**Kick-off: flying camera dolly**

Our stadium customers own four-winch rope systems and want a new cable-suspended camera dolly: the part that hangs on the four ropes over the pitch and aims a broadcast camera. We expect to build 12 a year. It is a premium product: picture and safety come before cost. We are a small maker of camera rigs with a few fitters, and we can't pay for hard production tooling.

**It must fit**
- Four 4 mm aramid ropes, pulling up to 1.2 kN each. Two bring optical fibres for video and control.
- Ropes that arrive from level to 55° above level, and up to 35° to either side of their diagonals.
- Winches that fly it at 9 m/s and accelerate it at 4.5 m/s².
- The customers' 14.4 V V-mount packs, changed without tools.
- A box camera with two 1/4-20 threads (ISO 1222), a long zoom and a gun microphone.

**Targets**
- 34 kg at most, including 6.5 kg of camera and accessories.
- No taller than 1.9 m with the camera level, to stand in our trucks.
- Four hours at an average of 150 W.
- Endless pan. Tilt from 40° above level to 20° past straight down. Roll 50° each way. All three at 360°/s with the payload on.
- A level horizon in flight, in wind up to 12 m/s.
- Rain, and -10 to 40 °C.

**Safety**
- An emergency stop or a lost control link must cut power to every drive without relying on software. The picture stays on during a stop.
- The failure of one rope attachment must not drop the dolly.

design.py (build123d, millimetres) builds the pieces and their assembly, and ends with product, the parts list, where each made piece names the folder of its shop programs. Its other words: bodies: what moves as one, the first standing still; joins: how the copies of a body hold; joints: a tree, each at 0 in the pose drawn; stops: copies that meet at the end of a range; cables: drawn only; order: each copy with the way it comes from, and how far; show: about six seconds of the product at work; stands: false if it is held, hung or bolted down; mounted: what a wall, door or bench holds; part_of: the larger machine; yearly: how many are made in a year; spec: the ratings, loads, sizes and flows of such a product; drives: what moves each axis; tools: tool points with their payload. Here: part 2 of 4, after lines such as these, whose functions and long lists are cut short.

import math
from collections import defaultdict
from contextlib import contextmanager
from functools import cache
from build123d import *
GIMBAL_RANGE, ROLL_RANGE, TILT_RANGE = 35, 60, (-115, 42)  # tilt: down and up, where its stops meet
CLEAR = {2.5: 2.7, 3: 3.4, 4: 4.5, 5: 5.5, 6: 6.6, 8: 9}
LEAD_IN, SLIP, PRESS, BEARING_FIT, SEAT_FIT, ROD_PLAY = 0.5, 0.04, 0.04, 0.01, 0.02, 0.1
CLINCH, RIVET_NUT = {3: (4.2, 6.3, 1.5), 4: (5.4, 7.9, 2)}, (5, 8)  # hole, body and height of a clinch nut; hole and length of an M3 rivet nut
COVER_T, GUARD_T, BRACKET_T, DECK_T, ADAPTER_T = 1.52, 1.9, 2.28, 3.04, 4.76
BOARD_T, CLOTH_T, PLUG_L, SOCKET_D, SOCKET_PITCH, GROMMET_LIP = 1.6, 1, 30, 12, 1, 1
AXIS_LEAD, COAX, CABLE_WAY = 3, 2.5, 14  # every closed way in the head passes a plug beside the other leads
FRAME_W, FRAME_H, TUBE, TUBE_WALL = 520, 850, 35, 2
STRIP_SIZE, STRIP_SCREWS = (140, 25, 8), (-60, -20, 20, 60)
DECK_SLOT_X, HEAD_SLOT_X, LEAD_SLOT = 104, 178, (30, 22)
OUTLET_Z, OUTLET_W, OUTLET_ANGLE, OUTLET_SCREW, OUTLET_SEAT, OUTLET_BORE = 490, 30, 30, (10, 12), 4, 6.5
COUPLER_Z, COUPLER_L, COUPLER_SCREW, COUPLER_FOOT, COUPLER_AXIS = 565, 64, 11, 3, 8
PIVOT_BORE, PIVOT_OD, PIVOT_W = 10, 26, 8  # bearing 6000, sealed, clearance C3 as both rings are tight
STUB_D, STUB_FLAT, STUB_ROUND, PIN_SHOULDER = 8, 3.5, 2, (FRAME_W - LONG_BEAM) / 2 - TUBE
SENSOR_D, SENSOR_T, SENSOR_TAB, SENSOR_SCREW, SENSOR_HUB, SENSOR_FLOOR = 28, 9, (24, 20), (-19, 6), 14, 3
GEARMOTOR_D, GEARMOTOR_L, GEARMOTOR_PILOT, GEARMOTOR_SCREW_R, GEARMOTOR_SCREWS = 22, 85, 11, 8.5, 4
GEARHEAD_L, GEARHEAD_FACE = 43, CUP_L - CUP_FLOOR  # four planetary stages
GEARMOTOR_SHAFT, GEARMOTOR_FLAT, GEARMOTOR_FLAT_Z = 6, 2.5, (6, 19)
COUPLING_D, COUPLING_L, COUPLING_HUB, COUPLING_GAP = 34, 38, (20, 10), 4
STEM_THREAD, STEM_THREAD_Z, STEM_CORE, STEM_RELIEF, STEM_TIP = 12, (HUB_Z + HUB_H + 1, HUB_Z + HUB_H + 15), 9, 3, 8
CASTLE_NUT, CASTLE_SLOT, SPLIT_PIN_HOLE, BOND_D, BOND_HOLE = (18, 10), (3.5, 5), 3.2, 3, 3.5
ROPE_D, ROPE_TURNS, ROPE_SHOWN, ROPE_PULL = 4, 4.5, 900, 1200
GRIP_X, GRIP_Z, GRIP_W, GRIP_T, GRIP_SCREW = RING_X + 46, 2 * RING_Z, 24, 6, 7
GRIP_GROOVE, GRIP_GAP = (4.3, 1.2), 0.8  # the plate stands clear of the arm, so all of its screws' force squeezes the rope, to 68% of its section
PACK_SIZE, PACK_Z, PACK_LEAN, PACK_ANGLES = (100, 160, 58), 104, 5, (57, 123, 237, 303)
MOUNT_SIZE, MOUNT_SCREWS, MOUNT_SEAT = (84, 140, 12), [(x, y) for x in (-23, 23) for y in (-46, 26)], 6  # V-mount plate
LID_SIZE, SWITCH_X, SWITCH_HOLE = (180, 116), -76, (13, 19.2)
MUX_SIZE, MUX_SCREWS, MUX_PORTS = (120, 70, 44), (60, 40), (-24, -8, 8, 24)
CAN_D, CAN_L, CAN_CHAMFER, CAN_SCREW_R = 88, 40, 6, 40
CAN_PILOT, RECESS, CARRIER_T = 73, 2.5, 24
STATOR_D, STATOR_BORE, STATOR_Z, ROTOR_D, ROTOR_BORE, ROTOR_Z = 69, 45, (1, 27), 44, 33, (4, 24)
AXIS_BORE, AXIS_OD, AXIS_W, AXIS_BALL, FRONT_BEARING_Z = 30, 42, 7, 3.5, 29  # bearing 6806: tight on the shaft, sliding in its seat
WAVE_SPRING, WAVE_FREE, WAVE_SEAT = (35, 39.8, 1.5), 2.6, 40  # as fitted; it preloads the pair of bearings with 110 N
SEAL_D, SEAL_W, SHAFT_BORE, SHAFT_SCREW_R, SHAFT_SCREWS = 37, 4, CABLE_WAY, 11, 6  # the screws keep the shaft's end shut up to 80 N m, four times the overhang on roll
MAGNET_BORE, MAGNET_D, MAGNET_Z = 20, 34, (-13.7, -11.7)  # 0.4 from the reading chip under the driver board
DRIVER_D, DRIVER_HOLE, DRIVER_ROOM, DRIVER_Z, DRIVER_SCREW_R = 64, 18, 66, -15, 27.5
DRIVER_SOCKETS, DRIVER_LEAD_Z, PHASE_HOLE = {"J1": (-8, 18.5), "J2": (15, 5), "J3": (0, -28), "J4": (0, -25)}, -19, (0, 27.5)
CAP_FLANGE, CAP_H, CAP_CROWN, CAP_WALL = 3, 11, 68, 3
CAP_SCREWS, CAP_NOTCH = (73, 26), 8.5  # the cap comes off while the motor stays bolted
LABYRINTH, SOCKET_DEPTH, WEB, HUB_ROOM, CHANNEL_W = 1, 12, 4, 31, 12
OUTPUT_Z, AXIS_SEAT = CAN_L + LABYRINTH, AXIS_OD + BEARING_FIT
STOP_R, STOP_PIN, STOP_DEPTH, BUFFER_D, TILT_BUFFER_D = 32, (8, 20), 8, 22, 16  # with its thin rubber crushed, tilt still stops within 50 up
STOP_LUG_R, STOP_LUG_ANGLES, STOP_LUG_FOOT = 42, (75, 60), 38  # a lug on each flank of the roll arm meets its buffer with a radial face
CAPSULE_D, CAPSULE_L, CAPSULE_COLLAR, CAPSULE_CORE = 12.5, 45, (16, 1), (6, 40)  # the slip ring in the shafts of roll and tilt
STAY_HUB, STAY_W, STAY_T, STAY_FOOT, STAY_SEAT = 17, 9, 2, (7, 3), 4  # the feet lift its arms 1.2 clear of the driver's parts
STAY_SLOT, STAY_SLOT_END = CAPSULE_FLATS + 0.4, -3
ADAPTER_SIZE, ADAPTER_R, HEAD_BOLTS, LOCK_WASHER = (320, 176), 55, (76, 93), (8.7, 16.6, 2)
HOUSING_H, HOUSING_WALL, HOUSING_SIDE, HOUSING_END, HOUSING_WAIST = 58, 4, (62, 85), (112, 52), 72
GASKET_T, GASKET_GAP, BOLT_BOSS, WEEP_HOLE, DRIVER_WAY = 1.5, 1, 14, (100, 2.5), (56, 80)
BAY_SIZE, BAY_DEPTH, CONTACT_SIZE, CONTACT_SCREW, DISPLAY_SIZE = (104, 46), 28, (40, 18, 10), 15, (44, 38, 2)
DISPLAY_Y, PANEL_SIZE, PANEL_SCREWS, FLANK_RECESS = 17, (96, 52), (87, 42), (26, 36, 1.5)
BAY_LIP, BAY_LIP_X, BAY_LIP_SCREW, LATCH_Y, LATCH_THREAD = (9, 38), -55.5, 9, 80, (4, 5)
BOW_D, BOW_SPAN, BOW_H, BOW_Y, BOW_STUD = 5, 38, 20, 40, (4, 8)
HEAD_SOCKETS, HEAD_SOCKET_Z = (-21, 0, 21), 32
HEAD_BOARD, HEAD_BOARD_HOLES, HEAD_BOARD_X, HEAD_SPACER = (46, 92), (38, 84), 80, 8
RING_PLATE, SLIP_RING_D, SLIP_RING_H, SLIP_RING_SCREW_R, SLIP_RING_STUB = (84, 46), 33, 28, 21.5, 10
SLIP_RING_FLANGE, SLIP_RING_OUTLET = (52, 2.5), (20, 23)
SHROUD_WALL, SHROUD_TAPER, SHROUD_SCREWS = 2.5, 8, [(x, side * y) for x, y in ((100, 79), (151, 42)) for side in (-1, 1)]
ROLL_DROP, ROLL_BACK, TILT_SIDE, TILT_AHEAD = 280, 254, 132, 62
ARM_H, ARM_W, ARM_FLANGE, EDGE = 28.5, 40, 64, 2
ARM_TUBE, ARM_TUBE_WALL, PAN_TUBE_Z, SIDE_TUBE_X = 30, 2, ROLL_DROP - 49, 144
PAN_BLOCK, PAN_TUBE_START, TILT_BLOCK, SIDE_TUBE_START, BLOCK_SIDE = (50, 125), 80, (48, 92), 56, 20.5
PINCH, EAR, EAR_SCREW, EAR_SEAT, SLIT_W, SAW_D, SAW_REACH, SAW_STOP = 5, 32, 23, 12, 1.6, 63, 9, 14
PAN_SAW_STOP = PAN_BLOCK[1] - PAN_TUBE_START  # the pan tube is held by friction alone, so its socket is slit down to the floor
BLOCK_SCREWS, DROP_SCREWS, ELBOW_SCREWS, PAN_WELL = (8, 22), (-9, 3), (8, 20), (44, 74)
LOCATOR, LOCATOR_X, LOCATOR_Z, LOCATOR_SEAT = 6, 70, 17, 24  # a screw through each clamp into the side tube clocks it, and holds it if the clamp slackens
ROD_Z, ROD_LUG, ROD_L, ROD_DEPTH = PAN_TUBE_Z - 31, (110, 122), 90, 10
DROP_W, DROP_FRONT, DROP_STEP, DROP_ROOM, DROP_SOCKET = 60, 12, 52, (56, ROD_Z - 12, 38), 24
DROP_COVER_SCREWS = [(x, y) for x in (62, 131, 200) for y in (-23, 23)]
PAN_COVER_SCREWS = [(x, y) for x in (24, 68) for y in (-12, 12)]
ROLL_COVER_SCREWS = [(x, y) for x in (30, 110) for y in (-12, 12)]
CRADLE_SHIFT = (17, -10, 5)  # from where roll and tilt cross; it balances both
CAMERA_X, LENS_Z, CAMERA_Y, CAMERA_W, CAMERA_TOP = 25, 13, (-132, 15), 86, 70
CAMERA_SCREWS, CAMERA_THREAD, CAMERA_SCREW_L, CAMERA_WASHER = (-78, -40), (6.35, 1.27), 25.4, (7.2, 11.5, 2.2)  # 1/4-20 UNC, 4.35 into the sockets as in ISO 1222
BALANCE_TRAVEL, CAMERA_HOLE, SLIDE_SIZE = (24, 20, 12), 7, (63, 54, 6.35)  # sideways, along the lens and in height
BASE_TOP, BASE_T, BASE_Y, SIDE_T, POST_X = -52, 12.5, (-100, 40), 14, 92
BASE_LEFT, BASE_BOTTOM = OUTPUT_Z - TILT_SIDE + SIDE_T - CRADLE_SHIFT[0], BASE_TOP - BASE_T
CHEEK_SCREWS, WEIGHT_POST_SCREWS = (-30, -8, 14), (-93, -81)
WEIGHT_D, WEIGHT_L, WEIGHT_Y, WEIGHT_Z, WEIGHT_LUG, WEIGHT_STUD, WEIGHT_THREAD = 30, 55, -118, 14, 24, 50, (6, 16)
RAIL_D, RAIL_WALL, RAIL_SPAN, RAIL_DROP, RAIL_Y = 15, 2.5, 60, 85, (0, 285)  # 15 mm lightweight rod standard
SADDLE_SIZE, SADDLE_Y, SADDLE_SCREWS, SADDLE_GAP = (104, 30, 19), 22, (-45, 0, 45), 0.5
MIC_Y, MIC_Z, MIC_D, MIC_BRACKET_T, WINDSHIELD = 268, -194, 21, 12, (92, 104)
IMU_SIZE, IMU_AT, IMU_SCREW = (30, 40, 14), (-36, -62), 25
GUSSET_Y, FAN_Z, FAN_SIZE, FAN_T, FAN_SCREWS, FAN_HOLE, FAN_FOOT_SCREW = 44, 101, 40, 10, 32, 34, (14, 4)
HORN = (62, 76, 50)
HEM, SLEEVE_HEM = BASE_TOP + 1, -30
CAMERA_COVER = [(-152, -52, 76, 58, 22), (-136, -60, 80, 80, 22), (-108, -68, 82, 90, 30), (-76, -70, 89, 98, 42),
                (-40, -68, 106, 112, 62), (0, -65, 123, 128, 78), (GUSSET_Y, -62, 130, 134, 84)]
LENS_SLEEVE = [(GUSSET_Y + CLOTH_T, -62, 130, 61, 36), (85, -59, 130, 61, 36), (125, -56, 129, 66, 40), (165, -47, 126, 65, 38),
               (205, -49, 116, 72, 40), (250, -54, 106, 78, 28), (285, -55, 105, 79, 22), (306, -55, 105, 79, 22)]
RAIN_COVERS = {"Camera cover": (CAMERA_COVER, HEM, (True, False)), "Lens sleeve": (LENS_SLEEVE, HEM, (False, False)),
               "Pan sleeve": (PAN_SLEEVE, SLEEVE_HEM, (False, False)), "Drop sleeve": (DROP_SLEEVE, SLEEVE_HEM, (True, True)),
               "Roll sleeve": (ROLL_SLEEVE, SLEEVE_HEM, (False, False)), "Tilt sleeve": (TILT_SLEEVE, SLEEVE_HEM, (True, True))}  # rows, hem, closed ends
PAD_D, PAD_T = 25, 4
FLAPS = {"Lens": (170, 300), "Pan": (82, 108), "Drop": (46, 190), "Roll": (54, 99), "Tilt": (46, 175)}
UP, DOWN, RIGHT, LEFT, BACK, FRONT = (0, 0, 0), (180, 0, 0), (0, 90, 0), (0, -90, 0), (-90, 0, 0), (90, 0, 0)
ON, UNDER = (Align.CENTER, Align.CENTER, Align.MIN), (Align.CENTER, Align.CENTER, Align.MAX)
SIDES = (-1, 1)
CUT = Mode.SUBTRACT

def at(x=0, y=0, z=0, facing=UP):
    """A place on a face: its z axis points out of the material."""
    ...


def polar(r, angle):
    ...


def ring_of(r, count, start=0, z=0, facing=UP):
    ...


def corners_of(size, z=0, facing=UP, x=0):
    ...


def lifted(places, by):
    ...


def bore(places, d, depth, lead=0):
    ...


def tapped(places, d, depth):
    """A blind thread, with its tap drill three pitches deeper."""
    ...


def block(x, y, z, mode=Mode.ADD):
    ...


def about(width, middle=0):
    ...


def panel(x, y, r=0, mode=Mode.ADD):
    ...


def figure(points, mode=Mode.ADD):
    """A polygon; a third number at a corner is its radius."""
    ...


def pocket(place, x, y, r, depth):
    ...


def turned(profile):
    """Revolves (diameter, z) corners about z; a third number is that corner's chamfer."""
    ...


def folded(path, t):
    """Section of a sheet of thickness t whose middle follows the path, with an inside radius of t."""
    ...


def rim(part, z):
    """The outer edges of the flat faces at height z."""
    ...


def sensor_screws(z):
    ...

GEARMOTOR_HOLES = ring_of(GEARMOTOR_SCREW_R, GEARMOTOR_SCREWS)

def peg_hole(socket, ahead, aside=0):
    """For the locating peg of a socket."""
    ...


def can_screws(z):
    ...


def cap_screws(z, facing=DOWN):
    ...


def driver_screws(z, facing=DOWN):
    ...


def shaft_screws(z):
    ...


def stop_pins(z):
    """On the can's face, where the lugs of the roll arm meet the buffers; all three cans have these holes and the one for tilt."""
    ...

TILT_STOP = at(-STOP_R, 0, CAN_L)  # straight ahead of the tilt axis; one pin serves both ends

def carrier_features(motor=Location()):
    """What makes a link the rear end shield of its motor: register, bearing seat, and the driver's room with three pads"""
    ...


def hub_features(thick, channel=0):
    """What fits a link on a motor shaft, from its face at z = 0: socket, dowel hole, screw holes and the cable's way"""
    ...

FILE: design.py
def make_motor_can():
    pilot = CAN_PILOT - 2 * SLIP
    with BuildPart() as p:
        turned([(STATOR_D, -2, LEAD_IN), (pilot, -2, LEAD_IN), (pilot, 0), (CAN_D, 0, LEAD_IN), (CAN_D, CAN_L, CAN_CHAMFER), (SEAL_D, CAN_L, LEAD_IN),
                (SEAL_D, CAN_L - SEAL_W), (AXIS_SEAT, CAN_L - SEAL_W), (AXIS_SEAT, FRONT_BEARING_Z, LEAD_IN), (STATOR_D - 6, FRONT_BEARING_Z),
                (STATOR_D - 6, STATOR_Z[1]), (STATOR_D, STATOR_Z[1])])
        tapped(can_screws(0), 4, 10)
        bore([*stop_pins(CAN_L), TILT_STOP], STOP_PIN[0] - SEAT_FIT, STOP_DEPTH)
    return p.part


def make_motor_shaft():
    end, journal, nose, collar = OUTPUT_Z + SOCKET_DEPTH, AXIS_BORE + BEARING_FIT, AXIS_BORE - SLIP, ROTOR_BORE + 4
    with BuildPart() as p:
        turned([(SHAFT_BORE, MAGNET_Z[0], LEAD_IN), (MAGNET_BORE - 0.1, MAGNET_Z[0], LEAD_IN), (MAGNET_BORE - 0.1, MAGNET_Z[1]), (journal, MAGNET_Z[1], LEAD_IN),
                (journal, -RECESS), (ROTOR_BORE - 0.1, -RECESS, 0.3), (ROTOR_BORE - 0.1, ROTOR_Z[1]), (collar, ROTOR_Z[1]), (collar, ROTOR_Z[1] + 3),
                (ROTOR_BORE, ROTOR_Z[1] + 3), (ROTOR_BORE, FRONT_BEARING_Z), (journal, FRONT_BEARING_Z), (journal, CAN_L), (nose, OUTPUT_Z),
                (nose, end, LEAD_IN), (SHAFT_BORE, end, LEAD_IN)])
        tapped(shaft_screws(end), 4, 9.5)
        bore([at(-SHAFT_SCREW_R, 0, end)], 3 - SEAT_FIT, 6)
    return p.part


def make_motor_cap():
    spigot = DRIVER_ROOM - 0.2
    with BuildPart() as p:
        turned([(0, CAP_H - CAP_WALL), (DRIVER_ROOM - 6, CAP_H - CAP_WALL, 3), (DRIVER_ROOM - 6, -1.5), (spigot, -1.5, LEAD_IN), (spigot, 0), (CAN_D, 0), (CAN_D, CAP_FLANGE),
                (CAP_CROWN, CAP_FLANGE), (CAP_CROWN, CAP_H, 4), (0, CAP_H)])
        with BuildSketch():
            with PolarLocations(CAN_SCREW_R + CAP_NOTCH / 2, 4, 45):
                SlotOverall(2 * CAP_NOTCH, CAP_NOTCH)
        extrude(amount=CAP_FLANGE, mode=CUT)
        bore(cap_screws(CAP_FLANGE, UP), CLEAR[3], CAP_FLANGE)
    return p.part


def make_driver_board():
    with BuildPart() as p:
        Cylinder(DRIVER_D / 2, BOARD_T, align=ON)
        bore([at(z=BOARD_T)], DRIVER_HOLE, BOARD_T)
        bore(driver_screws(BOARD_T, UP), 3.2, BOARD_T)
        bore(peg_hole(DRIVER_SOCKETS["J1"], 0.3), 3, BOARD_T)
    return p.part


def stay_screws(z):
    """The two screws of the driver board that lie away from its plugs."""
    return driver_screws(z, UP)[1:]


def make_slip_ring_stay():
    """Stands on the driver board (z = 0). Its fork holds the slip ring's core by the flats, and is open toward the cable way"""
    (foot, lift), feet = STAY_FOOT, [place.position for place in stay_screws(0)]
    top = lift + STAY_T
    with BuildPart() as p:
        with BuildSketch(Plane.XY.offset(lift)) as arms:
            Circle(STAY_HUB / 2)
            for spot in feet:
                SlotCenterPoint(spot / 2, spot, STAY_W)
            fillet(arms.vertices().sort_by_distance((0, 0, 0))[:4], 3.5)
        extrude(amount=STAY_T)
        with BuildSketch():
            Circle(STAY_HUB / 2)
            with Locations(*feet):
                Circle(foot / 2)
        extrude(amount=lift)
        with BuildSketch():
            SlotCenterPoint((STAY_HUB / 2, 0), (STAY_SLOT_END, 0), STAY_SLOT)
        extrude(amount=top, mode=CUT)
        chamfer(rim(p, 0), LEAD_IN)
        bore(stay_screws(top), CLEAR[3], top)
        bore(stay_screws(top), 6.5, top - STAY_SEAT)
    return p.part


# ---- Head
def make_adapter_plate():
    with BuildPart() as p:
        with BuildSketch():
            RectangleRounded(*ADAPTER_SIZE, ADAPTER_R)
        extrude(amount=ADAPTER_T)
        bore(corners_of(HEAD_BOLTS, ADAPTER_T), CLEAR[8], ADAPTER_T)
        bore([at(x, facing=DOWN) for x in STRIP_SCREWS], CLEAR[5], ADAPTER_T, (11.2 - CLEAR[5]) / 2)
        bore([at(*spot, ADAPTER_T) for spot in SHROUD_SCREWS], CLEAR[3], ADAPTER_T)
    return p.part


BAYS = [at(0, s * HOUSING_SIDE[1], HOUSING_H / 2, BACK if s > 0 else FRONT) for s in SIDES]
BAY_LIPS = [bay * at(BAY_LIP_X) for bay in BAYS]
PANEL = Location(Plane((-HOUSING_END[0], 0, HOUSING_H / 2), x_dir=(0, -1, 0), z_dir=(-1, 0, 0)))
DISPLAY = PANEL * at(-DISPLAY_Y)
HOUSING_SOCKETS = [at(HOUSING_END[0], y, HEAD_SOCKET_Z, RIGHT) for y in HEAD_SOCKETS]
BOWS = [at(HOUSING_END[0], s * BOW_Y, HOUSING_H / 2, RIGHT) for s in SIDES]
HOUSING_RIM = HOUSING_H - GASKET_GAP
LATCHES = [at(0, s * LATCH_Y, HOUSING_RIM) for s in SIDES]
FLANK_MIDDLE, FLANK_ANGLE = (Vector(HOUSING_SIDE) + Vector(HOUSING_END)) / 2, (Vector(HOUSING_END) - Vector(HOUSING_SIDE)).get_angle(Vector(1, 0))
FLANKS = [at(-FLANK_MIDDLE.X, s * FLANK_MIDDLE.Y, HOUSING_H / 2, (0, 0, s * FLANK_ANGLE)) * at(facing=BACK if s > 0 else FRONT) for s in SIDES]


def bay_lip_screws(z):
    return [at(0, s * BAY_LIP_SCREW, z) for s in SIDES]


def bow_studs():
    return [at(x) for x in about(BOW_SPAN)]


def housing_outline(inset=0):
    (side_x, side_y), (end_x, end_y) = HOUSING_SIDE, HOUSING_END
    half = [(side_x, inset - side_y, 6), (end_x - inset, -end_y, 6), (end_x - inset, end_y, 6), (side_x, side_y - inset, 6)]
    figure(half + [(-x, -y, r) for x, y, r in half])


def make_pan_housing():
    (side_x, side_y), (end_x, end_y), wall = HOUSING_SIDE, HOUSING_END, HOUSING_WALL
    room = [(BAY_SIZE[0] / 2 + wall, side_y - 1, 7), (end_x - wall, end_y - 2, 7)]
    with BuildPart() as p:
        with BuildSketch():
            housing_outline()
        extrude(amount=HOUSING_RIM)
        chamfer(rim(p, 0), EDGE)
        with Locations(*corners_of(HEAD_BOLTS, HOUSING_RIM)):
            Cylinder(BOLT_BOSS / 2, GASKET_GAP, align=ON)
        with BuildSketch(Plane.XY.offset(wall)):
            for s in SIDES:
                figure([(s * x, y, r) for x, y, r in room] + [(s * x, -y, r) for x, y, r in room[::-1]])
        extrude(amount=HOUSING_H, mode=CUT)
        block(about(2 * side_x), about(HOUSING_WAIST), (CARRIER_T, HOUSING_H), CUT)
        pocket(at(z=HOUSING_H), *map(about, DRIVER_WAY), 10, HOUSING_H - CARRIER_T)
        block((0, side_x), about(CHANNEL_W), (-DRIVER_Z, CARRIER_T), CUT)
        carrier_features(at(facing=DOWN))
        for bay, lip in zip(BAYS, BAY_LIPS):
            pocket(bay, *map(about, BAY_SIZE), 5, BAY_DEPTH)
            tapped([bay * at(s * CONTACT_SCREW, 0, -BAY_DEPTH) for s in SIDES], 3, 8)
            tapped([lip * s for s in bay_lip_screws(0)], 3, 5.5)
        bore(LATCHES, *LATCH_THREAD)
        for flank in FLANKS:
            pocket(flank, *map(about, FLANK_RECESS[:2]), 5, FLANK_RECESS[2])
        pocket(DISPLAY, about(DISPLAY_SIZE[0] + 0.4), about(DISPLAY_SIZE[1] + 0.4), 3.5, DISPLAY_SIZE[2])
        bore([DISPLAY], 10, wall)
        bore([PANEL * s for s in corners_of(PANEL_SCREWS)], 3, wall)
        bore(HOUSING_SOCKETS, SOCKET_D, wall)
        bore([bow * s for bow in BOWS for s in bow_studs()], BOW_STUD[0] + 0.1, wall)
        bore(corners_of(HEAD_BOARD_HOLES, wall, x=HEAD_BOARD_X), 3, wall)
        bore([at(s * WEEP_HOLE[0], 0, wall) for s in SIDES], WEEP_HOLE[1], wall)
        tapped(corners_of(HEAD_BOLTS, HOUSING_H), 8, 17)
    return p.part


def make_housing_gasket():
    """A whole sheet of closed-cell foam: it also shuts off the screw holes in the adapter plate"""
    with BuildPart() as p:
        with BuildSketch():
            housing_outline(0.5)
        extrude(amount=GASKET_T)
        bore(corners_of(HEAD_BOLTS, GASKET_T), BOLT_BOSS + 0.4, GASKET_T)
    return p.part


def make_display_panel():
    with BuildPart() as p:
        with BuildSketch():
            RectangleRounded(*PANEL_SIZE, 3)
            panel(about(DISPLAY_SIZE[0] - 2, -DISPLAY_Y), about(DISPLAY_SIZE[1] - 2), 2, CUT)
        extrude(amount=COVER_T)
        bore(corners_of(PANEL_SCREWS, COVER_T), CLEAR[3], COVER_T)
    return p.part


def make_bay_lip():
    with BuildPart() as p:
        with BuildSketch():
            RectangleRounded(*BAY_LIP, 2)
        extrude(amount=COVER_T)
        bore(bay_lip_screws(COVER_T), CLEAR[3], COVER_T)
    return p.part


def make_slip_ring_plate():
    x, y = DRIVER_SOCKETS["J1"]
    with BuildPart() as p:
        with BuildSketch():
            RectangleRounded(*RING_PLATE, 5)
            panel((x - 7, x + 12), (y - 6, RING_PLATE[1]), 3, CUT)  # room for the driver's plug and its latch
        extrude(amount=DECK_T)
        bore([at(z=DECK_T)], SHAFT_BORE + 2, DECK_T)
        bore(cap_screws(DECK_T, UP), CLEAR[3], DECK_T)
        bore(ring_of(SLIP_RING_SCREW_R, 3, 60, DECK_T), 3, DECK_T)
    return p.part


def shroud_body(inset):
    with BuildPart() as p:
        for z, taper in ((0, 0), (2 - HOUSING_H, SHROUD_TAPER)):
            with BuildSketch(Plane.XY.offset(z)):
                RectangleRounded(ADAPTER_SIZE[0] - 2 * (inset + taper), ADAPTER_SIZE[1] - 2 * inset, ADAPTER_R - inset)
        loft()
    return p.part


def make_plug_shroud():
    """A skirt under the adapter plate that keeps rain off the head's plugs."""
    with BuildPart() as p:
        add(shroud_body(2))
        add(shroud_body(2 + SHROUD_WALL), mode=CUT)
        split(bisect_by=Plane.YZ.offset(HOUSING_SIDE[0] + 4))
        pocket(at(ADAPTER_SIZE[0] / 2, 0, -HOUSING_H, RIGHT), about(2 * HOUSING_H - 20), about(58), 8, 20)
        with Locations(*SHROUD_SCREWS):
            Cylinder(5.5, 14, align=UNDER)
        bore([at(*spot) for spot in SHROUD_SCREWS], 4, 7)
    return p.part


def block_screws(end, z):
    return [at(end - back, EAR_SCREW, z + EAR_SEAT) for back in BLOCK_SCREWS]


def tube_socket(start, end, z, saw_stop=SAW_STOP):
    """A blind seat for an arm tube along x, slit on its +y side, with two screws across the slit."""
    bore([at(end, 0, z, RIGHT)], ARM_TUBE, end - start, LEAD_IN)
    with BuildSketch(Plane.XY.offset(z)) as slit:
        with Locations((end - saw_stop + SAW_D / 2, SAW_REACH + SAW_D / 2)):
            SlotOverall(2 * SAW_D, SAW_D)
    extrude(slit.sketch, SLIT_W / 2, both=True, mode=CUT)
    pinch_holes(block_screws(end, z))


def eye_screws(x, heights):
    return [at(x + EAR_SCREW, EAR_SEAT, z, BACK) for z in heights]


def pinch_holes(seats):
    bore(lifted(seats, 25), 9.5, 25)
    bore(seats, CLEAR[PINCH], EAR_SEAT)
    tapped(lifted(seats, -EAR_SEAT), PINCH, 9.5)


PAN_TUBE_AT = ROLL_DROP - OUTPUT_Z - PAN_TUBE_Z
ROD_AT = ROLL_DROP - OUTPUT_Z - ROD_Z


def make_pan_arm():
    """z points down from the pan motor, x back toward the drop arm."""
    start, end = PAN_BLOCK
    top = 2 * PAN_TUBE_AT - ARM_H
    with BuildPart() as p:
        with BuildSketch() as plan:
            Circle(CAN_D / 2 - CAN_CHAMFER)
            figure([(0, -BLOCK_SIDE - 6), (end, -BLOCK_SIDE - 6, 4), (end, EAR, 4), (0, EAR)])
            fillet([v for v in plan.vertices() if 5 < v.X < start], 12)
        extrude(amount=ARM_H)
        with BuildSketch():
            panel(PAN_BLOCK, (-BLOCK_SIDE - 6, EAR), 4)
        extrude(amount=top)
        chamfer(rim(p, ARM_H) + rim(p, top), EDGE)
        with BuildSketch(Plane.XY.offset(ARM_H)):
            panel(ROD_LUG, about(18), 2)
        extrude(amount=ROD_AT + 8 - ARM_H)
        hub_features(ARM_H, PAN_WELL[1])
        pocket(at(z=ARM_H), PAN_WELL, about(CHANNEL_W), 5, ARM_H - PAN_TUBE_AT)
        tube_socket(PAN_TUBE_START, end, PAN_TUBE_AT, PAN_SAW_STOP)
        bore([at(PAN_TUBE_START, 0, PAN_TUBE_AT + 5, RIGHT)], 14, 14)
        bore([at(end, 0, ROD_AT, RIGHT)], CLEAR[6], end - ROD_LUG[0])
        tapped([at(*spot, ARM_H) for spot in PAN_COVER_SCREWS], 3, 6)
    return p.part


def channel_cover(length, screws):
    with BuildPart() as p:
        with BuildSketch():
            Circle(ARM_W / 2 - EDGE - 1)
            figure([(0, EDGE + 1 - ARM_W / 2), (length, EDGE + 1 - ARM_W / 2, 4), (length, ARM_W / 2 - EDGE - 1, 4), (0, ARM_W / 2 - EDGE - 1)])
        extrude(amount=COVER_T)
        bore([at(*spot, COVER_T) for spot in screws], CLEAR[3], COVER_T)
    return p.part


def make_pan_arm_cover():
    return channel_cover(PAN_TUBE_START, PAN_COVER_SCREWS)


def make_roll_arm_cover():
    return channel_cover(SIDE_TUBE_X - ARM_TUBE / 2 - 0.5, ROLL_COVER_SCREWS)


PAN_TUBE_L = ROLL_BACK - TILT_AHEAD - DROP_FRONT + DROP_SOCKET - PAN_TUBE_START
SIDE_TUBE_L = ROLL_BACK - OUTPUT_Z - SIDE_TUBE_START


def arm_tube(length):
    """Turned to a slip fit, so that a slit clamp needs little travel."""
    inside, outside = ARM_TUBE - 2 * ARM_TUBE_WALL, ARM_TUBE - SLIP
    turned([(inside, 0), (outside, 0, LEAD_IN), (outside, length, LEAD_IN), (inside, length)])


def plain_tube(d, wall, length):
    Cylinder(d / 2, length, align=ON)
    bore([at(z=length)], d - 2 * wall, length)


def make_pan_tube():
    with BuildPart() as p:
        arm_tube(PAN_TUBE_L)
    return p.part


def make_side_tube():
    with BuildPart() as p:
        arm_tube(SIDE_TUBE_L)
        bore([at(-ARM_TUBE / 2, 0, ARM_H - CABLE_WAY / 2, LEFT)], CABLE_WAY, ARM_TUBE / 2)  # cable entry
        bore([at(0, ARM_TUBE / 2, LOCATOR_Z, BACK), at(ARM_TUBE / 2, 0, ROLL_BACK - OUTPUT_Z - LOCATOR_X, RIGHT)], LOCATOR + 0.1, ARM_TUBE / 2)
    return p.part


def make_drop_arm():
    """Carrier of the roll motor: z points forward, x up to the pan tube."""
    top = PAN_TUBE_Z + EAR
    head = [(PAN_TUBE_Z + 8, -DROP_W / 2, 20), (top, -ARM_W / 2, 5), (top, ARM_W / 2, 5), (PAN_TUBE_Z + 8, DROP_W / 2, 20)]
    rear = at(z=-CARRIER_T, facing=DOWN)
    with BuildPart() as p:
        with BuildSketch() as outline:
            Circle(CAN_D / 2)
            figure([(0, -DROP_W / 2), *head, (0, DROP_W / 2)])
            fillet([v for v in outline.vertices() if 5 < v.X < DROP_STEP], 30)
        extrude(amount=-CARRIER_T)
        with BuildSketch():
            figure([(DROP_STEP, -DROP_W / 2, 5), *head, (DROP_STEP, DROP_W / 2, 5)])
        extrude(amount=DROP_FRONT)
        chamfer(rim(p, DROP_FRONT), 3)
        chamfer(rim(p, -CARRIER_T), 0.8)
        carrier_features()
        pocket(rear, DROP_ROOM[:2], about(DROP_ROOM[2]), 7, CARRIER_T + DROP_FRONT - 4)
        pocket(rear, (0, PAN_TUBE_Z), about(CHANNEL_W), 0, CARRIER_T + DRIVER_Z)
        bore([at(PAN_TUBE_Z, 0, DROP_FRONT)], ARM_TUBE, DROP_SOCKET, LEAD_IN)
        bore([at(PAN_TUBE_Z)], ARM_TUBE - 2 * ARM_TUBE_WALL, CARRIER_T)
        block((PAN_TUBE_Z, top), about(SLIT_W), (-CARRIER_T, DROP_FRONT), CUT)
        pinch_holes(eye_screws(PAN_TUBE_Z, DROP_SCREWS))
        tapped([at(ROD_Z, 0, DROP_FRONT)], 6, ROD_DEPTH + 2)
        tapped([at(*spot, -CARRIER_T, DOWN) for spot in DROP_COVER_SCREWS], 3, 6)
    return p.part


def make_drop_arm_cover():
    start, side = CAN_D / 2 + 0.5, DROP_W / 2 - 2
    with BuildPart() as p:
        with BuildSketch():
            figure([(start, -side, 4), (PAN_TUBE_Z + 20, -side, 22), (PAN_TUBE_Z + 20, side, 22), (start, side, 4)])
        extrude(amount=COVER_T)
        bore([at(*spot, COVER_T) for spot in DROP_COVER_SCREWS], CLEAR[3], COVER_T)
    return p.part


ELBOW_LOCATOR = at(SIDE_TUBE_X, LOCATOR_SEAT, LOCATOR_Z, BACK)


def make_roll_arm():
    """z points forward from the roll motor, x sideways to the elbow."""
    end, side = SIDE_TUBE_X + EAR, ARM_W / 2
    lug = [(*polar(STOP_LUG_R, angle), 3) for angle in STOP_LUG_ANGLES] + [(STOP_LUG_FOOT, side, 20)]
    half = [*lug, (SIDE_TUBE_X - 30, side, 20), (SIDE_TUBE_X - 16, LOCATOR_SEAT, 20), (SIDE_TUBE_X + 10, LOCATOR_SEAT, 20), (end, side - 2, 5)]
    with BuildPart() as p:
        with BuildSketch() as outline:
            Circle(side)
            figure([(0, 0)] + [(c[0], -c[1], *c[2:]) for c in half] + half[::-1])
            fillet(outline.vertices().sort_by_distance((0, 0, 0))[:2], 8)
        extrude(amount=ARM_H)
        chamfer(rim(p, ARM_H) + rim(p, 0), EDGE)
        hub_features(ARM_H, SIDE_TUBE_X)
        bore([at(SIDE_TUBE_X, 0, ARM_H)], ARM_TUBE, ARM_H, LEAD_IN)
        block((SIDE_TUBE_X, end), about(SLIT_W), (0, ARM_H), CUT)
        pinch_holes(eye_screws(SIDE_TUBE_X, ELBOW_SCREWS))
        bore([ELBOW_LOCATOR], LOCATOR, LOCATOR_SEAT)
        tapped([at(*spot, ARM_H) for spot in ROLL_COVER_SCREWS], 3, 6)
    return p.part


SIDE_TUBE_AT = TILT_SIDE - SIDE_TUBE_X
TILT_LOCATOR = at(LOCATOR_X, 0, SIDE_TUBE_AT - LOCATOR_SEAT, DOWN)


def make_tilt_mount():
    """Carrier of the tilt motor: z points at the camera, x back along the side tube."""
    start, end = TILT_BLOCK
    with BuildPart() as p:
        with BuildSketch(Plane.XY.offset(SIDE_TUBE_AT)):
            panel(TILT_BLOCK, (-BLOCK_SIDE, EAR), 4)
        extrude(amount=BLOCK_SIDE, both=True)
        chamfer(rim(p, SIDE_TUBE_AT + BLOCK_SIDE) + rim(p, SIDE_TUBE_AT - BLOCK_SIDE), 3)
        with BuildSketch() as outline:
            Circle(CAN_D / 2)
            panel((0, end - 10), (-BLOCK_SIDE, EAR))
            fillet([v for v in outline.vertices() if 5 < v.X < start], 12)
        extrude(amount=-CARRIER_T)
        with Locations(TILT_LOCATOR):
            Cylinder(LOCATOR + 1, LOCATOR_SEAT, align=UNDER)
        carrier_features()
        tube_socket(SIDE_TUBE_START, end, SIDE_TUBE_AT)
        bore([TILT_LOCATOR], LOCATOR, LOCATOR_SEAT)
        bore([at(SIDE_TUBE_START, 0, DRIVER_Z - 0.5, RIGHT)], CABLE_WAY, SIDE_TUBE_START - DRIVER_ROOM / 2 + 3)
    return p.part


# ---- Cradle: the side pieces lie in x (along the lens) and y (up)
def side_screws(stations, z, facing):
    return [at(y, BASE_TOP - BASE_T / 2, z, facing) for y in stations]


def weight_lug():
    low, high = about(WEIGHT_LUG, WEIGHT_Z)
    return [(WEIGHT_Y - 10, high, 2), (WEIGHT_Y - 10, low, 2), (BASE_Y[0] + 3, low, 5)]


def make_cradle_cheek():
    """The base is screwed to it through upright slots, which set the camera's height for balance."""
    cradle, top, foot = Pos(*CRADLE_SHIFT[1:]), WEIGHT_Z + WEIGHT_LUG / 2, BASE_BOTTOM - BALANCE_TRAVEL[2] / 2 - 2
    touch = math.degrees(math.asin(TILT_BUFFER_D / 2 / STOP_R))
    low, high = polar(60, -TILT_RANGE[1] - touch), polar(60, touch - TILT_RANGE[0])
    with BuildPart() as p:
        with BuildSketch() as outline:
            with Locations(cradle):
                figure([*weight_lug(), (-60, foot, 5), (26, foot, 5), (ARM_FLANGE / 2 + 8, top)])
            figure([(0, 0), low, (60, 60), high], CUT)  # room for the tilt's stop pin, between two radial edges that meet its rubber
            Circle(ARM_W / 2 + 1)  # a step outside the boss, which would else meet the fillets at a tangent
            fillet([v for v in outline.vertices() if abs(Vector(v).length - ARM_W / 2 - 1) < 1e-3 and abs(v.Y) > 1], 3.5)
            with Locations(cradle):
                figure([(-80, top - 12, 7), (-60, -42, 7), (-24, -42, 7), (-38, top - 12, 7)], CUT)
        extrude(amount=SIDE_T)
        Cylinder(ARM_W / 2, SIDE_T + 7, align=ON)
        hub_features(SIDE_T + 7)
        for width, depth in ((CLEAR[5], SIDE_T), (10.5, 6)):
            with BuildSketch():
                with Locations(*[cradle * s for s in side_screws(CHEEK_SCREWS, 0, UP)]):
                    SlotCenterToCenter(BALANCE_TRAVEL[2], width, rotation=90)
            extrude(amount=depth, mode=CUT)
        bore([cradle * at(WEIGHT_Y, top, SIDE_T / 2, BACK)], CLEAR[6], WEIGHT_LUG)
    return p.part

def make_weight_post():
    front = WEIGHT_POST_SCREWS[1] + 6
    with BuildPart() as p:
        with BuildSketch():
            figure([*weight_lug(), (BASE_Y[0], BASE_BOTTOM, 2), (front, BASE_BOTTOM, 2), (front - 6, WEIGHT_Z + WEIGHT_LUG / 2, 12)])
        extrude(amount=SIDE_T)
        bore(side_screws(WEIGHT_POST_SCREWS, SIDE_T, UP), CLEAR[5], SIDE_T)
        bore(side_screws(WEIGHT_POST_SCREWS, SIDE_T, UP), 9.5, 5)
        bore([at(WEIGHT_Y, WEIGHT_Z + WEIGHT_LUG / 2, SIDE_T / 2, BACK)], CLEAR[6], WEIGHT_LUG)
    return p.part


def imu_screws(z):
    return [at(IMU_AT[0], IMU_AT[1] + s * IMU_SCREW, z, DOWN) for s in SIDES]


def make_cradle_base():
    with BuildPart() as p:
        with BuildSketch():
            figure([(BASE_LEFT, BASE_Y[0], 16), (POST_X, BASE_Y[0]), (POST_X, -66, 8), (81, -30, 12), (81, BASE_Y[1], 6), (BASE_LEFT, BASE_Y[1], 12)])
            panel((BASE_LEFT + 6, -56), (-63, -41), 7, CUT)
            panel((52, 70), (-84, -4), 7, CUT)
            for y in CAMERA_SCREWS:  # the camera slides both ways for balance
                panel(about(BALANCE_TRAVEL[0] + CAMERA_HOLE, CAMERA_X), about(BALANCE_TRAVEL[1] + CAMERA_HOLE, y), CAMERA_HOLE / 2, CUT)
        extrude(amount=BASE_T)
        tapped([at(BASE_LEFT, y, BASE_T / 2, LEFT) for y in CHEEK_SCREWS] + [at(POST_X, y, BASE_T / 2, RIGHT) for y in WEIGHT_POST_SCREWS], 5, 13)
        bore([at(CAMERA_X + x, SADDLE_Y, BASE_T) for x in SADDLE_SCREWS], 4, BASE_T)
        tapped(imu_screws(0), 3, 7.5)
    return p.part


def make_balance_slide():
    """Under the base's windows: the camera's screws clamp the base between it and the camera"""
    with BuildPart() as p:
        with BuildSketch():
            panel(about(SLIDE_SIZE[0]), about(SLIDE_SIZE[1], sum(CAMERA_SCREWS) / 2), 5)
        extrude(amount=SLIDE_SIZE[2])
        bore([at(0, y, SLIDE_SIZE[2]) for y in CAMERA_SCREWS], CAMERA_HOLE, SLIDE_SIZE[2])
    return p.part


def make_rail_saddle():
    """Pulls both rails up against the cradle's base; origin between the rails."""
    width, length, high = SADDLE_SIZE
    top = RAIL_D / 2 - SADDLE_GAP
    with BuildPart() as p:
        with BuildSketch(Plane.XZ):
            panel(about(width), (top - high, top), 2)
            with Locations(*[(x, RAIL_D / 2) for x in about(RAIL_SPAN)]):
                SlotOverall(2 * RAIL_D, RAIL_D, rotation=90, mode=CUT)
        extrude(amount=length / 2, both=True)
        bore([at(x, 0, top) for x in SADDLE_SCREWS], CLEAR[4], high)
    return p.part


def make_rail():
    with BuildPart() as p:
        plain_tube(RAIL_D, RAIL_WALL, RAIL_Y[1] - RAIL_Y[0])
    return p.part


MIC_DROP = MIC_Z - LENS_Z + RAIL_DROP
MIC_SET_SCREWS = [at((RAIL_SPAN + RAIL_D) / 2, facing=RIGHT), at(-(RAIL_SPAN + RAIL_D) / 2, facing=LEFT), at(MIC_D / 2, 0, MIC_DROP, RIGHT)]


def make_microphone_bracket():
    wide, ring = (RAIL_SPAN + RAIL_D) / 2 + 6, MIC_D / 2 + 6
    half = [(ring, MIC_DROP - 15, 10), (ring, MIC_DROP + 12, 8), (6, MIC_DROP + 24, 8), (6, -11, 8), (wide, -11, 6), (wide, 11, 6)]
    with BuildPart() as p:
        with BuildSketch(Plane.XZ):
            figure(half + [(-x, z, r) for x, z, r in half[::-1]])
        extrude(amount=MIC_BRACKET_T / 2, both=True)
        bore([at(x, -MIC_BRACKET_T / 2, 0, FRONT) for x in about(RAIL_SPAN)], RAIL_D + ROD_PLAY, MIC_BRACKET_T, LEAD_IN)
        bore([at(0, -MIC_BRACKET_T / 2, MIC_DROP, FRONT)], MIC_D + ROD_PLAY, MIC_BRACKET_T, LEAD_IN)
        bore(lifted(MIC_SET_SCREWS, 6), 4, 8)
    return p.part


def make_counterweight():
    with BuildPart() as p:
        turned([(0, 0), (WEIGHT_D, 0, 1), (WEIGHT_D, WEIGHT_L, 1.5), (0, WEIGHT_L)])
        tapped([at(facing=DOWN)], *WEIGHT_THREAD)
    return p.part


def fan_foot_screws(z):
    return [at(s * FAN_FOOT_SCREW[0], FAN_FOOT_SCREW[1], z) for s in SIDES]


FAN_FACE = at(0, GUSSET_Y, FAN_Z - CAMERA_TOP, BACK)
FAN_NUTS = [FAN_FACE * s for s in corners_of((FAN_SCREWS, FAN_SCREWS))]


def make_fan_bracket():
    """On top of the camera (z = 0)"""
    y = GUSSET_Y - BRACKET_T / 2
    with BuildPart() as p:
        with BuildSketch(Plane.YZ):
            folded([(FAN_FOOT_SCREW[1] - 8, BRACKET_T / 2), (y, BRACKET_T / 2), (y, FAN_Z - CAMERA_TOP + FAN_SIZE / 2 + 2)], BRACKET_T)
        extrude(amount=FAN_SIZE / 2 + 2, both=True)
        bore(fan_foot_screws(BRACKET_T), CLEAR[4], BRACKET_T)
        bore([FAN_FACE], FAN_HOLE, BRACKET_T)
        bore(FAN_NUTS, CLINCH[3][0], BRACKET_T)
    return p.part


def make_fan_horn():
    root, mouth, length = HORN
    screws = corners_of((FAN_SCREWS, FAN_SCREWS), length)
    with BuildPart() as p:
        turned([(root - 4, 0), (root, 0), (mouth, length - 10), (mouth, length, 0.8), (mouth - 5, length), (mouth - 5, length - 10)])
        with BuildSketch(Plane.XY.offset(length)):
            for r in (28, 20, 12):
                Circle(r + 1)
                Circle(r - 1, mode=CUT)
            Circle(5)
            with PolarLocations(mouth / 4, 12, 15):
                Rectangle(mouth / 2 - 3, 2)
        extrude(amount=-3)
        with Locations(*screws):
            Cylinder(4.5, length - FAN_T, align=UNDER)
        bore(screws, 6.5, length - FAN_T - 4)
        bore(screws, CLEAR[3], length)
    return p.part


def arch(row, inset=0, hem=HEM, mode=Mode.ADD):
    y, left, right, top, blend = row
    figure([(left + inset, hem), (right - inset, hem), (right - inset, top - inset, blend - inset), (left + inset, top - inset, blend - inset)], mode)


def cover_body(rows, hem, closed, inset=0, past=0):
    """The solid that a cover wraps. Closed ends move in with the inset; open ends run on by past."""
    stations = [rows[0][0] + inset * closed[0], *[row[0] for row in rows[1:-1]], rows[-1][0] - inset * closed[1]]
    with BuildPart() as p:
        for y, row in zip(stations, rows):
            with BuildSketch(Plane.XZ.offset(-y)):
                arch(row, inset, hem)
        loft()
        if past:
            ends = p.faces().filter_by(Plane.XZ).sort_by(Axis.Y)
            for end, shut in zip(ends, closed):
                if not shut:
                    extrude(end, past)
    return p.part


def rain_cover(piece):
    rows, hem, closed = RAIN_COVERS[piece]
    with BuildPart() as p:
        add(cover_body(rows, hem, closed))
        add(cover_body(rows, hem - 5, closed, CLOTH_T, 2), mode=CUT)
    return p.part


def make_camera_cover():
    return rain_cover("Camera cover")


def make_lens_sleeve():
    return rain_cover("Lens sleeve")


def make_pan_sleeve():
    return rain_cover("Pan sleeve")


def make_drop_sleeve():
    return rain_cover("Drop sleeve")


def make_roll_sleeve():
    return rain_cover("Roll sleeve")


def make_tilt_sleeve():
    return rain_cover("Tilt sleeve")


def flap(name):
    rows, hem, closed = RAIN_COVERS[f"{name} sleeve"]
    opening = cover_body(rows, hem, closed) & Plane.XY.offset(hem + CLOTH_T)
    with BuildPart() as p:
        with BuildSketch():
            add(opening.faces()[0].moved(Pos(0, 0, -hem - CLOTH_T)))
            panel(about(400), FLAPS[name], mode=Mode.INTERSECT)
        extrude(amount=CLOTH_T)
    return p.part


def make_lens_flap():
    return flap("Lens")


def make_pan_flap():
    return flap("Pan")


def make_drop_flap():
    return flap("Drop")


def make_roll_flap():
    return flap("Roll")


def make_tilt_flap():
    return flap("Tilt")


def make_cover_gusset():
    fan = at(CAMERA_X, FAN_Z, CLOTH_T)
    with BuildPart() as p:
        with BuildSketch():
            arch(CAMERA_COVER[-1])
            arch(LENS_SLEEVE[0], 7, HEM - 5, CUT)
        extrude(amount=CLOTH_T)
        bore([fan], FAN_HOLE, CLOTH_T)
        bore([fan * s for s in corners_of((FAN_SCREWS, FAN_SCREWS))], CLEAR[3], CLOTH_T)
    return p.part


# ---- Bought parts
HEADS = {"ISO4762": {2.5: (4.5, 2.5, 2), 3: (5.5, 3, 2.5), 4: (7, 4, 3), 5: (8.5, 5, 4), 6: (10, 6, 5), 6.35: (9.5, 6.35, 4.8), 8: (13, 8, 6)},
         "ISO7380": {2.5: (4.7, 1.4, 1.5), 3: (5.7, 1.65, 2), 4: (7.6, 2.2, 2.5), 5: (9.5, 2.75, 3), 6: (10.5, 3.3, 4)},
         "ISO10642": {5: (11.2, 0, 3)}, "ISO4026": {4: (4, 0, 2)}}  # head diameter, head height, key


@cache
def make_screw(standard, d, length):
    head, high, key = HEADS[standard][d]
    top = {"ISO4762": [(d, 0), (head, 0), (head, high, d / 12)],
           "ISO7380": [(d, 0), (head, 0), (head, 0.15 * high), (0.85 * head, 0.55 * high), (0.48 * head, high)],
           "ISO10642": [(d, (d - head) / 2), (head, 0)], "ISO4026": [(d, 0)]}[standard]
    with BuildPart() as p:
        turned([(0, -length), (d, -length, d / 9), *top, (0, high)])
        with BuildSketch(Plane.XY.offset(high)):
            RegularPolygon(key / 2, 6, major_radius=False)
        extrude(amount=-0.45 * d, mode=CUT)
    return p.part


def make_shoulder_screw(hole, grip, thread, head):
    (d, length), (across, high, key), shoulder = thread, head, hole - SLIP
    with BuildPart() as p:
        turned([(0, -grip - length), (d, -grip - length, 0.5), (d, -grip), (shoulder, -grip), (shoulder, 0), (across, 0), (across, high, 0.5), (0, high)])
        with BuildSketch(Plane.XY.offset(high)):
            RegularPolygon(key / 2, 6, major_radius=False)
        extrude(amount=-d / 2, mode=CUT)
    return p.part


def make_thumb_screw():
    with BuildPart() as p:
        turned([(0, -8), (4, -8, 0.4), (4, 0), (8, 0), (8, 3), (16, 3, 0.5), (16, 7, 1), (0, 7)])
    return p.part


def make_nut(d, flats, high, insert=0):
    with BuildPart() as p:
        with BuildSketch():
            RegularPolygon(flats / 2, 6, major_radius=False)
        extrude(amount=high)
        if insert:
            turned([(0, high), (flats - 0.5, high), (flats - 1.6, high + insert), (0, high + insert)])
        bore([at(z=high + insert)], d, high + insert)
    return p.part


def make_castle_nut():
    with BuildPart() as p:
        add(make_nut(STEM_THREAD, *CASTLE_NUT))
        with Locations(*[at(z=CASTLE_NUT[1], facing=(0, 0, angle)) for angle in (30, 90, 150)]):
            Box(2 * CASTLE_NUT[0], *CASTLE_SLOT, align=UNDER, mode=CUT)
    return p.part


def make_split_pin():
    """Along z, as set: its eye at one flat of the nut, its legs spread at the other."""
    r, flat = (SPLIT_PIN_HOLE - 0.2) / 2, CASTLE_NUT[0] / 2
    with BuildPart() as p:
        Cylinder(r, 2 * flat + 2)
        with Locations(at(z=flat + 2.5, facing=BACK)):
            Cylinder(2 * r, 2 * r + 0.1)
            Cylinder(r, 2 * r + 0.1, mode=CUT)
        with BuildSketch(Plane.XZ):
            figure([(-5, -flat - 1), (-r - 0.5, -flat), (r + 0.5, -flat), (5, -flat - 1), (4.6, -flat - 1 - r), (0, -flat - r), (-4.6, -flat - 1 - r)])
        extrude(amount=r + 0.05, both=True)
    return p.part


def make_swivel_bush(hole, seat, collar, lug):
    (flange, t), tight = collar, seat + PRESS
    with BuildPart() as p:
        turned([(hole, 0.1 - lug / 2), (tight, 0.1 - lug / 2, LEAD_IN), (tight, 0), (flange, 0), (flange, t), (hole, t, 0.3)])
    return p.part


def make_rope_end():
    """The length of rope that lies squeezed under the clamp, and the stopper knot drawn up behind it."""
    with BuildPart() as p:
        block((-GRIP_W / 2, GRIP_W / 2 + ROPE_D), about(GRIP_GROOVE[0]), (0, GRIP_GAP + GRIP_GROOVE[1]))
        for k, d in enumerate((2.5 * ROPE_D, 3 * ROPE_D, 2.5 * ROPE_D)):
            with BuildSketch(Plane.XY.offset(ROPE_D / 4)) as turn:
                near, far = about(ROPE_D, GRIP_W / 2 + (0.55 + 0.8 * k) * ROPE_D)
                figure([(near, 0), (far, 0), (far, d / 2, 0.45 * ROPE_D), (near, d / 2, 0.45 * ROPE_D)])
            revolve(turn.sketch, Axis((0, 0, ROPE_D / 4), (1, 0, 0)))
    return p.part


def make_wave_spring():
    """Four waves of flat wire, whose crests stand 0.2 into the bearing's shim."""
    (inside, outside, fitted), wire, waves = WAVE_SPRING, 0.45, 4
    levels = 0, fitted + 0.2 - wire
    with BuildPart() as p:
        for k in range(2 * waves):
            for angle, z in ((0, levels[k % 2]), (12, levels[k % 2]), (180 / waves, levels[1 - k % 2])):
                with BuildSketch(Plane.XZ.rotated((0, 0, 180 * k / waves + angle))):
                    panel((inside / 2, outside / 2), (z, z + wire))
            loft(ruled=True)
    return p.part


def make_ring(inside, outside, high):
    with BuildPart() as p:
        plain_tube(outside, (outside - inside) / 2, high)
    return p.part


def make_axis_race(inside, outside, mode):
    with BuildPart() as p:
        plain_tube(outside, (outside - inside) / 2, AXIS_W)
        with Locations(at(z=AXIS_W / 2)):
            Torus((AXIS_BORE + AXIS_OD) / 4, AXIS_BALL / 2 + SLIP * (mode == CUT), mode=mode)
    return p.part


def make_pin(d, start, end):
    with BuildPart() as p:
        turned([(0, start), (d, start, d / 10), (d, end, d / 10), (0, end)])
    return p.part


def make_sleeve_pad():
    with BuildPart() as p:
        Cylinder(PAD_D / 2, PAD_T, align=ON)
    return p.part


def make_clinch_nut(d):
    hole, body, high = CLINCH[d]
    with BuildPart() as p:
        turned([(d, -0.9), (hole, -0.9), (hole, 0), (body, 0), (body, high), (d, high)])
    return p.part


def make_rivet_nut():
    """As set, with its fold behind the tube's wall."""
    (d, length), fold = RIVET_NUT, -TUBE_WALL - 1.5
    with BuildPart() as p:
        turned([(3, -length), (d, -length), (d, fold), (d + 2, fold, 0.5), (d + 2, -TUBE_WALL), (d, -TUBE_WALL), (d, -LEAD_IN), (d + 2 * LEAD_IN, 0), (4, 0), (4, fold), (3, fold)])
    return p.part


def make_shaft_seal():
    """Open toward the bearing; the lip is drawn as moulded, inside the shaft's diameter."""
    with BuildPart() as p:
        turned([(SEAL_D - 2, 0), (SEAL_D + 0.3, 0, 0.4), (SEAL_D + 0.3, SEAL_W), (AXIS_BORE + 1.5, SEAL_W), (AXIS_BORE - 0.6, 1.2), (AXIS_BORE + 1, 0.8),
                (AXIS_BORE + 2.6, SEAL_W - 1.2), (SEAL_D - 2, SEAL_W - 1.2)])
    return p.part


def make_insert():
    with BuildPart() as p:
        turned([(3, -4), (4, -4), (4, 0), (3, 0)])
    return p.part


def make_spacer(length, stud):
    with BuildPart() as p:
        with BuildSketch():
            RegularPolygon(2.75, 6, major_radius=False)
        extrude(amount=length)
        Cylinder(1.5, stud, align=UNDER)
        bore([at(z=length)], 3, 5.5)
    return p.part


def make_gearmotor():
    """Output along +z from the mounting face: gearhead, motor, and encoder with the lead's keyed socket."""
    d = GEARMOTOR_D
    with BuildPart() as p:
        turned([(0, -GEARMOTOR_L), (d - 2, -GEARMOTOR_L, 1), (d - 2, 6 - GEARMOTOR_L), (d, 6 - GEARMOTOR_L), (d, -GEARHEAD_L - 1), (d - 1, -GEARHEAD_L - 0.5), (d, -GEARHEAD_L), (d, 0),
                (GEARMOTOR_PILOT - SLIP, 0), (GEARMOTOR_PILOT - SLIP, 4, 0.3), (GEARMOTOR_SHAFT, 4), (GEARMOTOR_SHAFT, -8), (0, -8)])
        bore(GEARMOTOR_HOLES, 2.5, 5.5)
        block((-1 - d / 2, 0), about(8), (0.5 - GEARMOTOR_L, 5.5 - GEARMOTOR_L))
    return p.part


def make_gearmotor_shaft():
    end = GEARMOTOR_FLAT_Z[1]
    with BuildPart() as p:
        turned([(0, -8), (GEARMOTOR_SHAFT - SLIP, -8), (GEARMOTOR_SHAFT - SLIP, end, 0.4), (0, end)])
        block((GEARMOTOR_FLAT, GEARMOTOR_SHAFT), about(GEARMOTOR_SHAFT), GEARMOTOR_FLAT_Z, CUT)
    return p.part


def d_bore(d, flat, z):
    with BuildSketch(Plane.XY.offset(z[0])) as hole:
        Circle(d / 2)
        panel((flat + SLIP / 2, d), about(d), mode=CUT)
    extrude(hole.sketch, z[1] - z[0], mode=CUT)


def make_angle_sensor():
    with BuildPart() as p:
        Cylinder(SENSOR_D / 2, SENSOR_T, align=ON)
        block((-SENSOR_TAB[0], 0), about(SENSOR_TAB[1]), (0, SENSOR_T))
        block(about(7, SENSOR_SCREW[0]), about(5), (0, SENSOR_T + 3))
        bore([at(z=SENSOR_T)], SENSOR_HUB + 0.1, SENSOR_T - SENSOR_FLOOR)
        bore([at(z=SENSOR_T)], PIVOT_BORE + 1, SENSOR_T)
        bore(sensor_screws(SENSOR_T), CLEAR[3], SENSOR_T)
    return p.part


def make_sensor_rotor():
    with BuildPart() as p:
        turned([(0, SENSOR_FLOOR), (SENSOR_HUB, SENSOR_FLOOR), (SENSOR_HUB, SENSOR_T), (0, SENSOR_T)])
        d_bore(STUB_D, STUB_FLAT, (0, SENSOR_T))
    return p.part


def make_tube_plug():
    ribs = ARM_TUBE - 2 * ARM_TUBE_WALL + 0.5
    with BuildPart() as p:
        Cylinder(ARM_TUBE / 2 + 1, 7, align=ON)
        fillet(rim(p, 7), 6)
        turned([(0, -12), (ribs, -12, 1), (ribs, 0), (0, 0)])
    return p.part


def make_grommet(hole, inside, length):
    stem = hole + 0.3
    with BuildPart() as p:
        turned([(inside, -length), (stem, -length, 0.3), (stem, 0), (hole + 2, 0), (hole + 2, GROMMET_LIP, 0.3), (inside, GROMMET_LIP)])
    return p.part


def make_cord_grommet():
    with BuildPart() as p:
        turned([(4.8, -8), (OUTLET_BORE + 0.5, -8, 0.4), (OUTLET_BORE + 0.5, 0), (9, 0), (9, 2), (6, 14), (4.8, 14)])
    return p.part


def make_slot_grommet(wall):
    length, width = LEAD_SLOT
    with BuildPart() as p:
        for more, high in ((4, 1.5), (0.4, -wall)):
            with BuildSketch():
                RectangleRounded(length + more, width + more, 5 + more / 2)
                RectangleRounded(length - 3, width - 3, 3.5, mode=CUT)
            extrude(amount=high)
    return p.part


COUPLING_SCREWS = [at(GEARMOTOR_FLAT + 6, 0, COUPLING_HUB[1] / 2, RIGHT), at(STUB_FLAT + 6, 0, COUPLING_L - COUPLING_HUB[1] / 2, RIGHT)]


def make_coupling():
    hub, step = COUPLING_HUB
    with BuildPart() as p:
        turned([(0, 0), (COUPLING_D, 0, 1.5), (COUPLING_D, COUPLING_L - step, 1.5), (hub, COUPLING_L - step), (hub, COUPLING_L, 0.5), (0, COUPLING_L)])
        d_bore(GEARMOTOR_SHAFT, GEARMOTOR_FLAT, (0, 14))
        d_bore(STUB_D, STUB_FLAT, (COUPLING_L - 22, COUPLING_L))
        bore([at(facing=DOWN)], GEARMOTOR_SHAFT, 1, 0.3)
        bore([at(z=COUPLING_L)], STUB_D, 1, 0.3)
        bore(lifted(COUPLING_SCREWS, 9), 4, 16)
    return p.part


def make_panel_socket(d=SOCKET_D):
    """Screws into a wall at z = 0; its keyed nose takes the plug's coupling nut."""
    with BuildPart() as p:
        turned([(0, -8), (d, -8, 0.5), (d, 10, 0.5), (0, 10)])
        with BuildSketch():
            RegularPolygon(d / 2 + 1.5, 6, major_radius=False)
        extrude(amount=3)
    return p.part


def make_plug(d=SOCKET_D):
    with BuildPart() as p:
        turned([(0, 10), (d, 10), (d, 4), (d + 3, 4, 0.5), (d + 3, 14, 0.5), (d + 1, 14), (d + 1, 22), (7, PLUG_L), (0, PLUG_L)])
    return p.part


def make_fibre_coupler():
    """SC adapter on its foot, with a plug in each end."""
    with BuildPart() as p:
        block((0, COUPLER_FOOT), about(30), about(12))
        block((0, COUPLER_AXIS + 5), about(13), about(28))
        block(about(8, COUPLER_AXIS), about(9), about(46))
        with Locations((COUPLER_AXIS, 0, 0)):
            Cylinder(2.5, COUPLER_L)
        bore([at(COUPLER_FOOT, s * COUPLER_SCREW, 0, RIGHT) for s in SIDES], CLEAR[3], COUPLER_FOOT)
    return p.part


def wedge(z, play=0):
    """The V-mount dovetail, under a face at z."""
    with BuildPart() as p:
        for level, flare in ((z, play), (z - 4, 2.5 + play)):
            with BuildSketch(Plane.XY.offset(level)):
                figure([(-5 - flare, -20), (5 + flare, -20), (13 + flare, 20), (-13 - flare, 20)])
        loft()
    return p.part


def make_battery_plate():
    width, high, thick = MOUNT_SIZE
    with BuildPart() as p:
        with BuildSketch():
            RectangleRounded(width, high, 6)
        extrude(amount=thick)
        add(wedge(thick), mode=CUT)
        block(about(34), (20, high / 2), (thick - 4, thick), CUT)
        with BuildSketch(Plane.YZ):
            figure([(20, thick - 4), (26, thick - 4), (20, thick - 3.4)])
        extrude(amount=5, both=True)
        block(about(18), (high / 2, PACK_SIZE[1] / 2 + 6), (0, thick / 2))  # the release stands above the pack, where a finger reaches it
        bore([at(*spot, thick) for spot in MOUNT_SCREWS], CLEAR[3], thick)
        bore([at(*spot, thick) for spot in MOUNT_SCREWS], 6.5, thick - MOUNT_SEAT)
    return p.part


def make_battery():
    width, high, thick = PACK_SIZE
    with BuildPart() as p:
        with BuildSketch():
            RectangleRounded(width, high, 8)
        extrude(amount=thick)
        chamfer(rim(p, thick), 6)
        pocket(at(z=thick), about(60), (-58, 8), 3, 0.8)
        with BuildSketch(Plane.XY.offset(thick)):
            figure([(-24, 14), (24, 14), (13, 42), (13, high / 2), (-13, high / 2), (-13, 42)])
            panel(about(16), (24, 38), mode=CUT)
        extrude(amount=-2.5, mode=CUT)
        for x in (-27, -9, 9, 27):
            block(about(5, x), (-high / 2, 14 - high / 2), (thick - 3, thick), CUT)
        add(wedge(0))
    return p.part


def make_multiplexer():
    length, width, high = MUX_SIZE
    with BuildPart() as p:
        Box(*MUX_SIZE, align=ON)
        fillet(p.edges().filter_by(Axis.X), 3)
        for y in range(-24, 25, 8):
            block(about(length - 10), about(3, y), (high - 2, high), CUT)
        with Locations(*[at(0, y, high - 12, RIGHT) for y in MUX_PORTS]):
            Cylinder(5, length + 12)
        bore(corners_of(MUX_SCREWS, facing=DOWN), 3, 6)
    return p.part


def make_main_switch():
    with BuildPart() as p:
        Box(SWITCH_HOLE[0] - 0.2, SWITCH_HOLE[1] - 0.2, 14, align=UNDER)
        Box(15, 21, 2, align=ON)
        with BuildSketch(Plane.YZ):
            figure([(-8, 2), (8, 2), (8, 5), (0, 3), (-8, 3)])
            figure([(-10.1, -BRACKET_T), (-9, -9), (9, -9), (10.1, -BRACKET_T)])
        extrude(amount=4, both=True)
        for y in about(7):
            block(about(4.8), about(0.8, y), (-20, -14))
    return p.part


def make_stator():
    low, high = STATOR_Z
    with BuildPart() as p:
        turned([(STATOR_BORE + 3, low, 1), (STATOR_D - 4, low, 1), (STATOR_D - 4, low + 4), (STATOR_D - 0.06, low + 4), (STATOR_D - 0.06, high, LEAD_IN),
                (STATOR_BORE, high), (STATOR_BORE, low + 4), (STATOR_BORE + 3, low + 4)])
        with PolarLocations(STATOR_BORE / 2 + 4, 18):
            Box(10, 1.5, high, align=ON, mode=CUT)
    return p.part


def make_slip_ring():
    """Its fixed leads leave by an outlet on the side."""
    (flange, t), (reach, high) = SLIP_RING_FLANGE, SLIP_RING_OUTLET
    with BuildPart() as p:
        turned([(SLIP_RING_STUB + 0.2, 0), (flange, 0), (flange, t), (SLIP_RING_D, t), (SLIP_RING_D, SLIP_RING_H, 1),
                (0, SLIP_RING_H), (0, 16), (SLIP_RING_STUB + 0.2, 16)])
        block((0, reach), about(14), about(7, high))
        bore(ring_of(SLIP_RING_SCREW_R, 3, 60, t), CLEAR[3], t)
    return p.part


def make_shaft_slip_ring():
    """The housing turns with the shaft; its tails leave at the far end."""
    (collar, t), (core, deep) = CAPSULE_COLLAR, CAPSULE_CORE
    with BuildPart() as p:
        turned([(0, -CAPSULE_L), (CAPSULE_D, -CAPSULE_L, LEAD_IN), (CAPSULE_D, 0), (collar, 0), (collar, t), (0, t)])
        bore([at(z=t)], core + 2 * SLIP, deep)
    return p.part
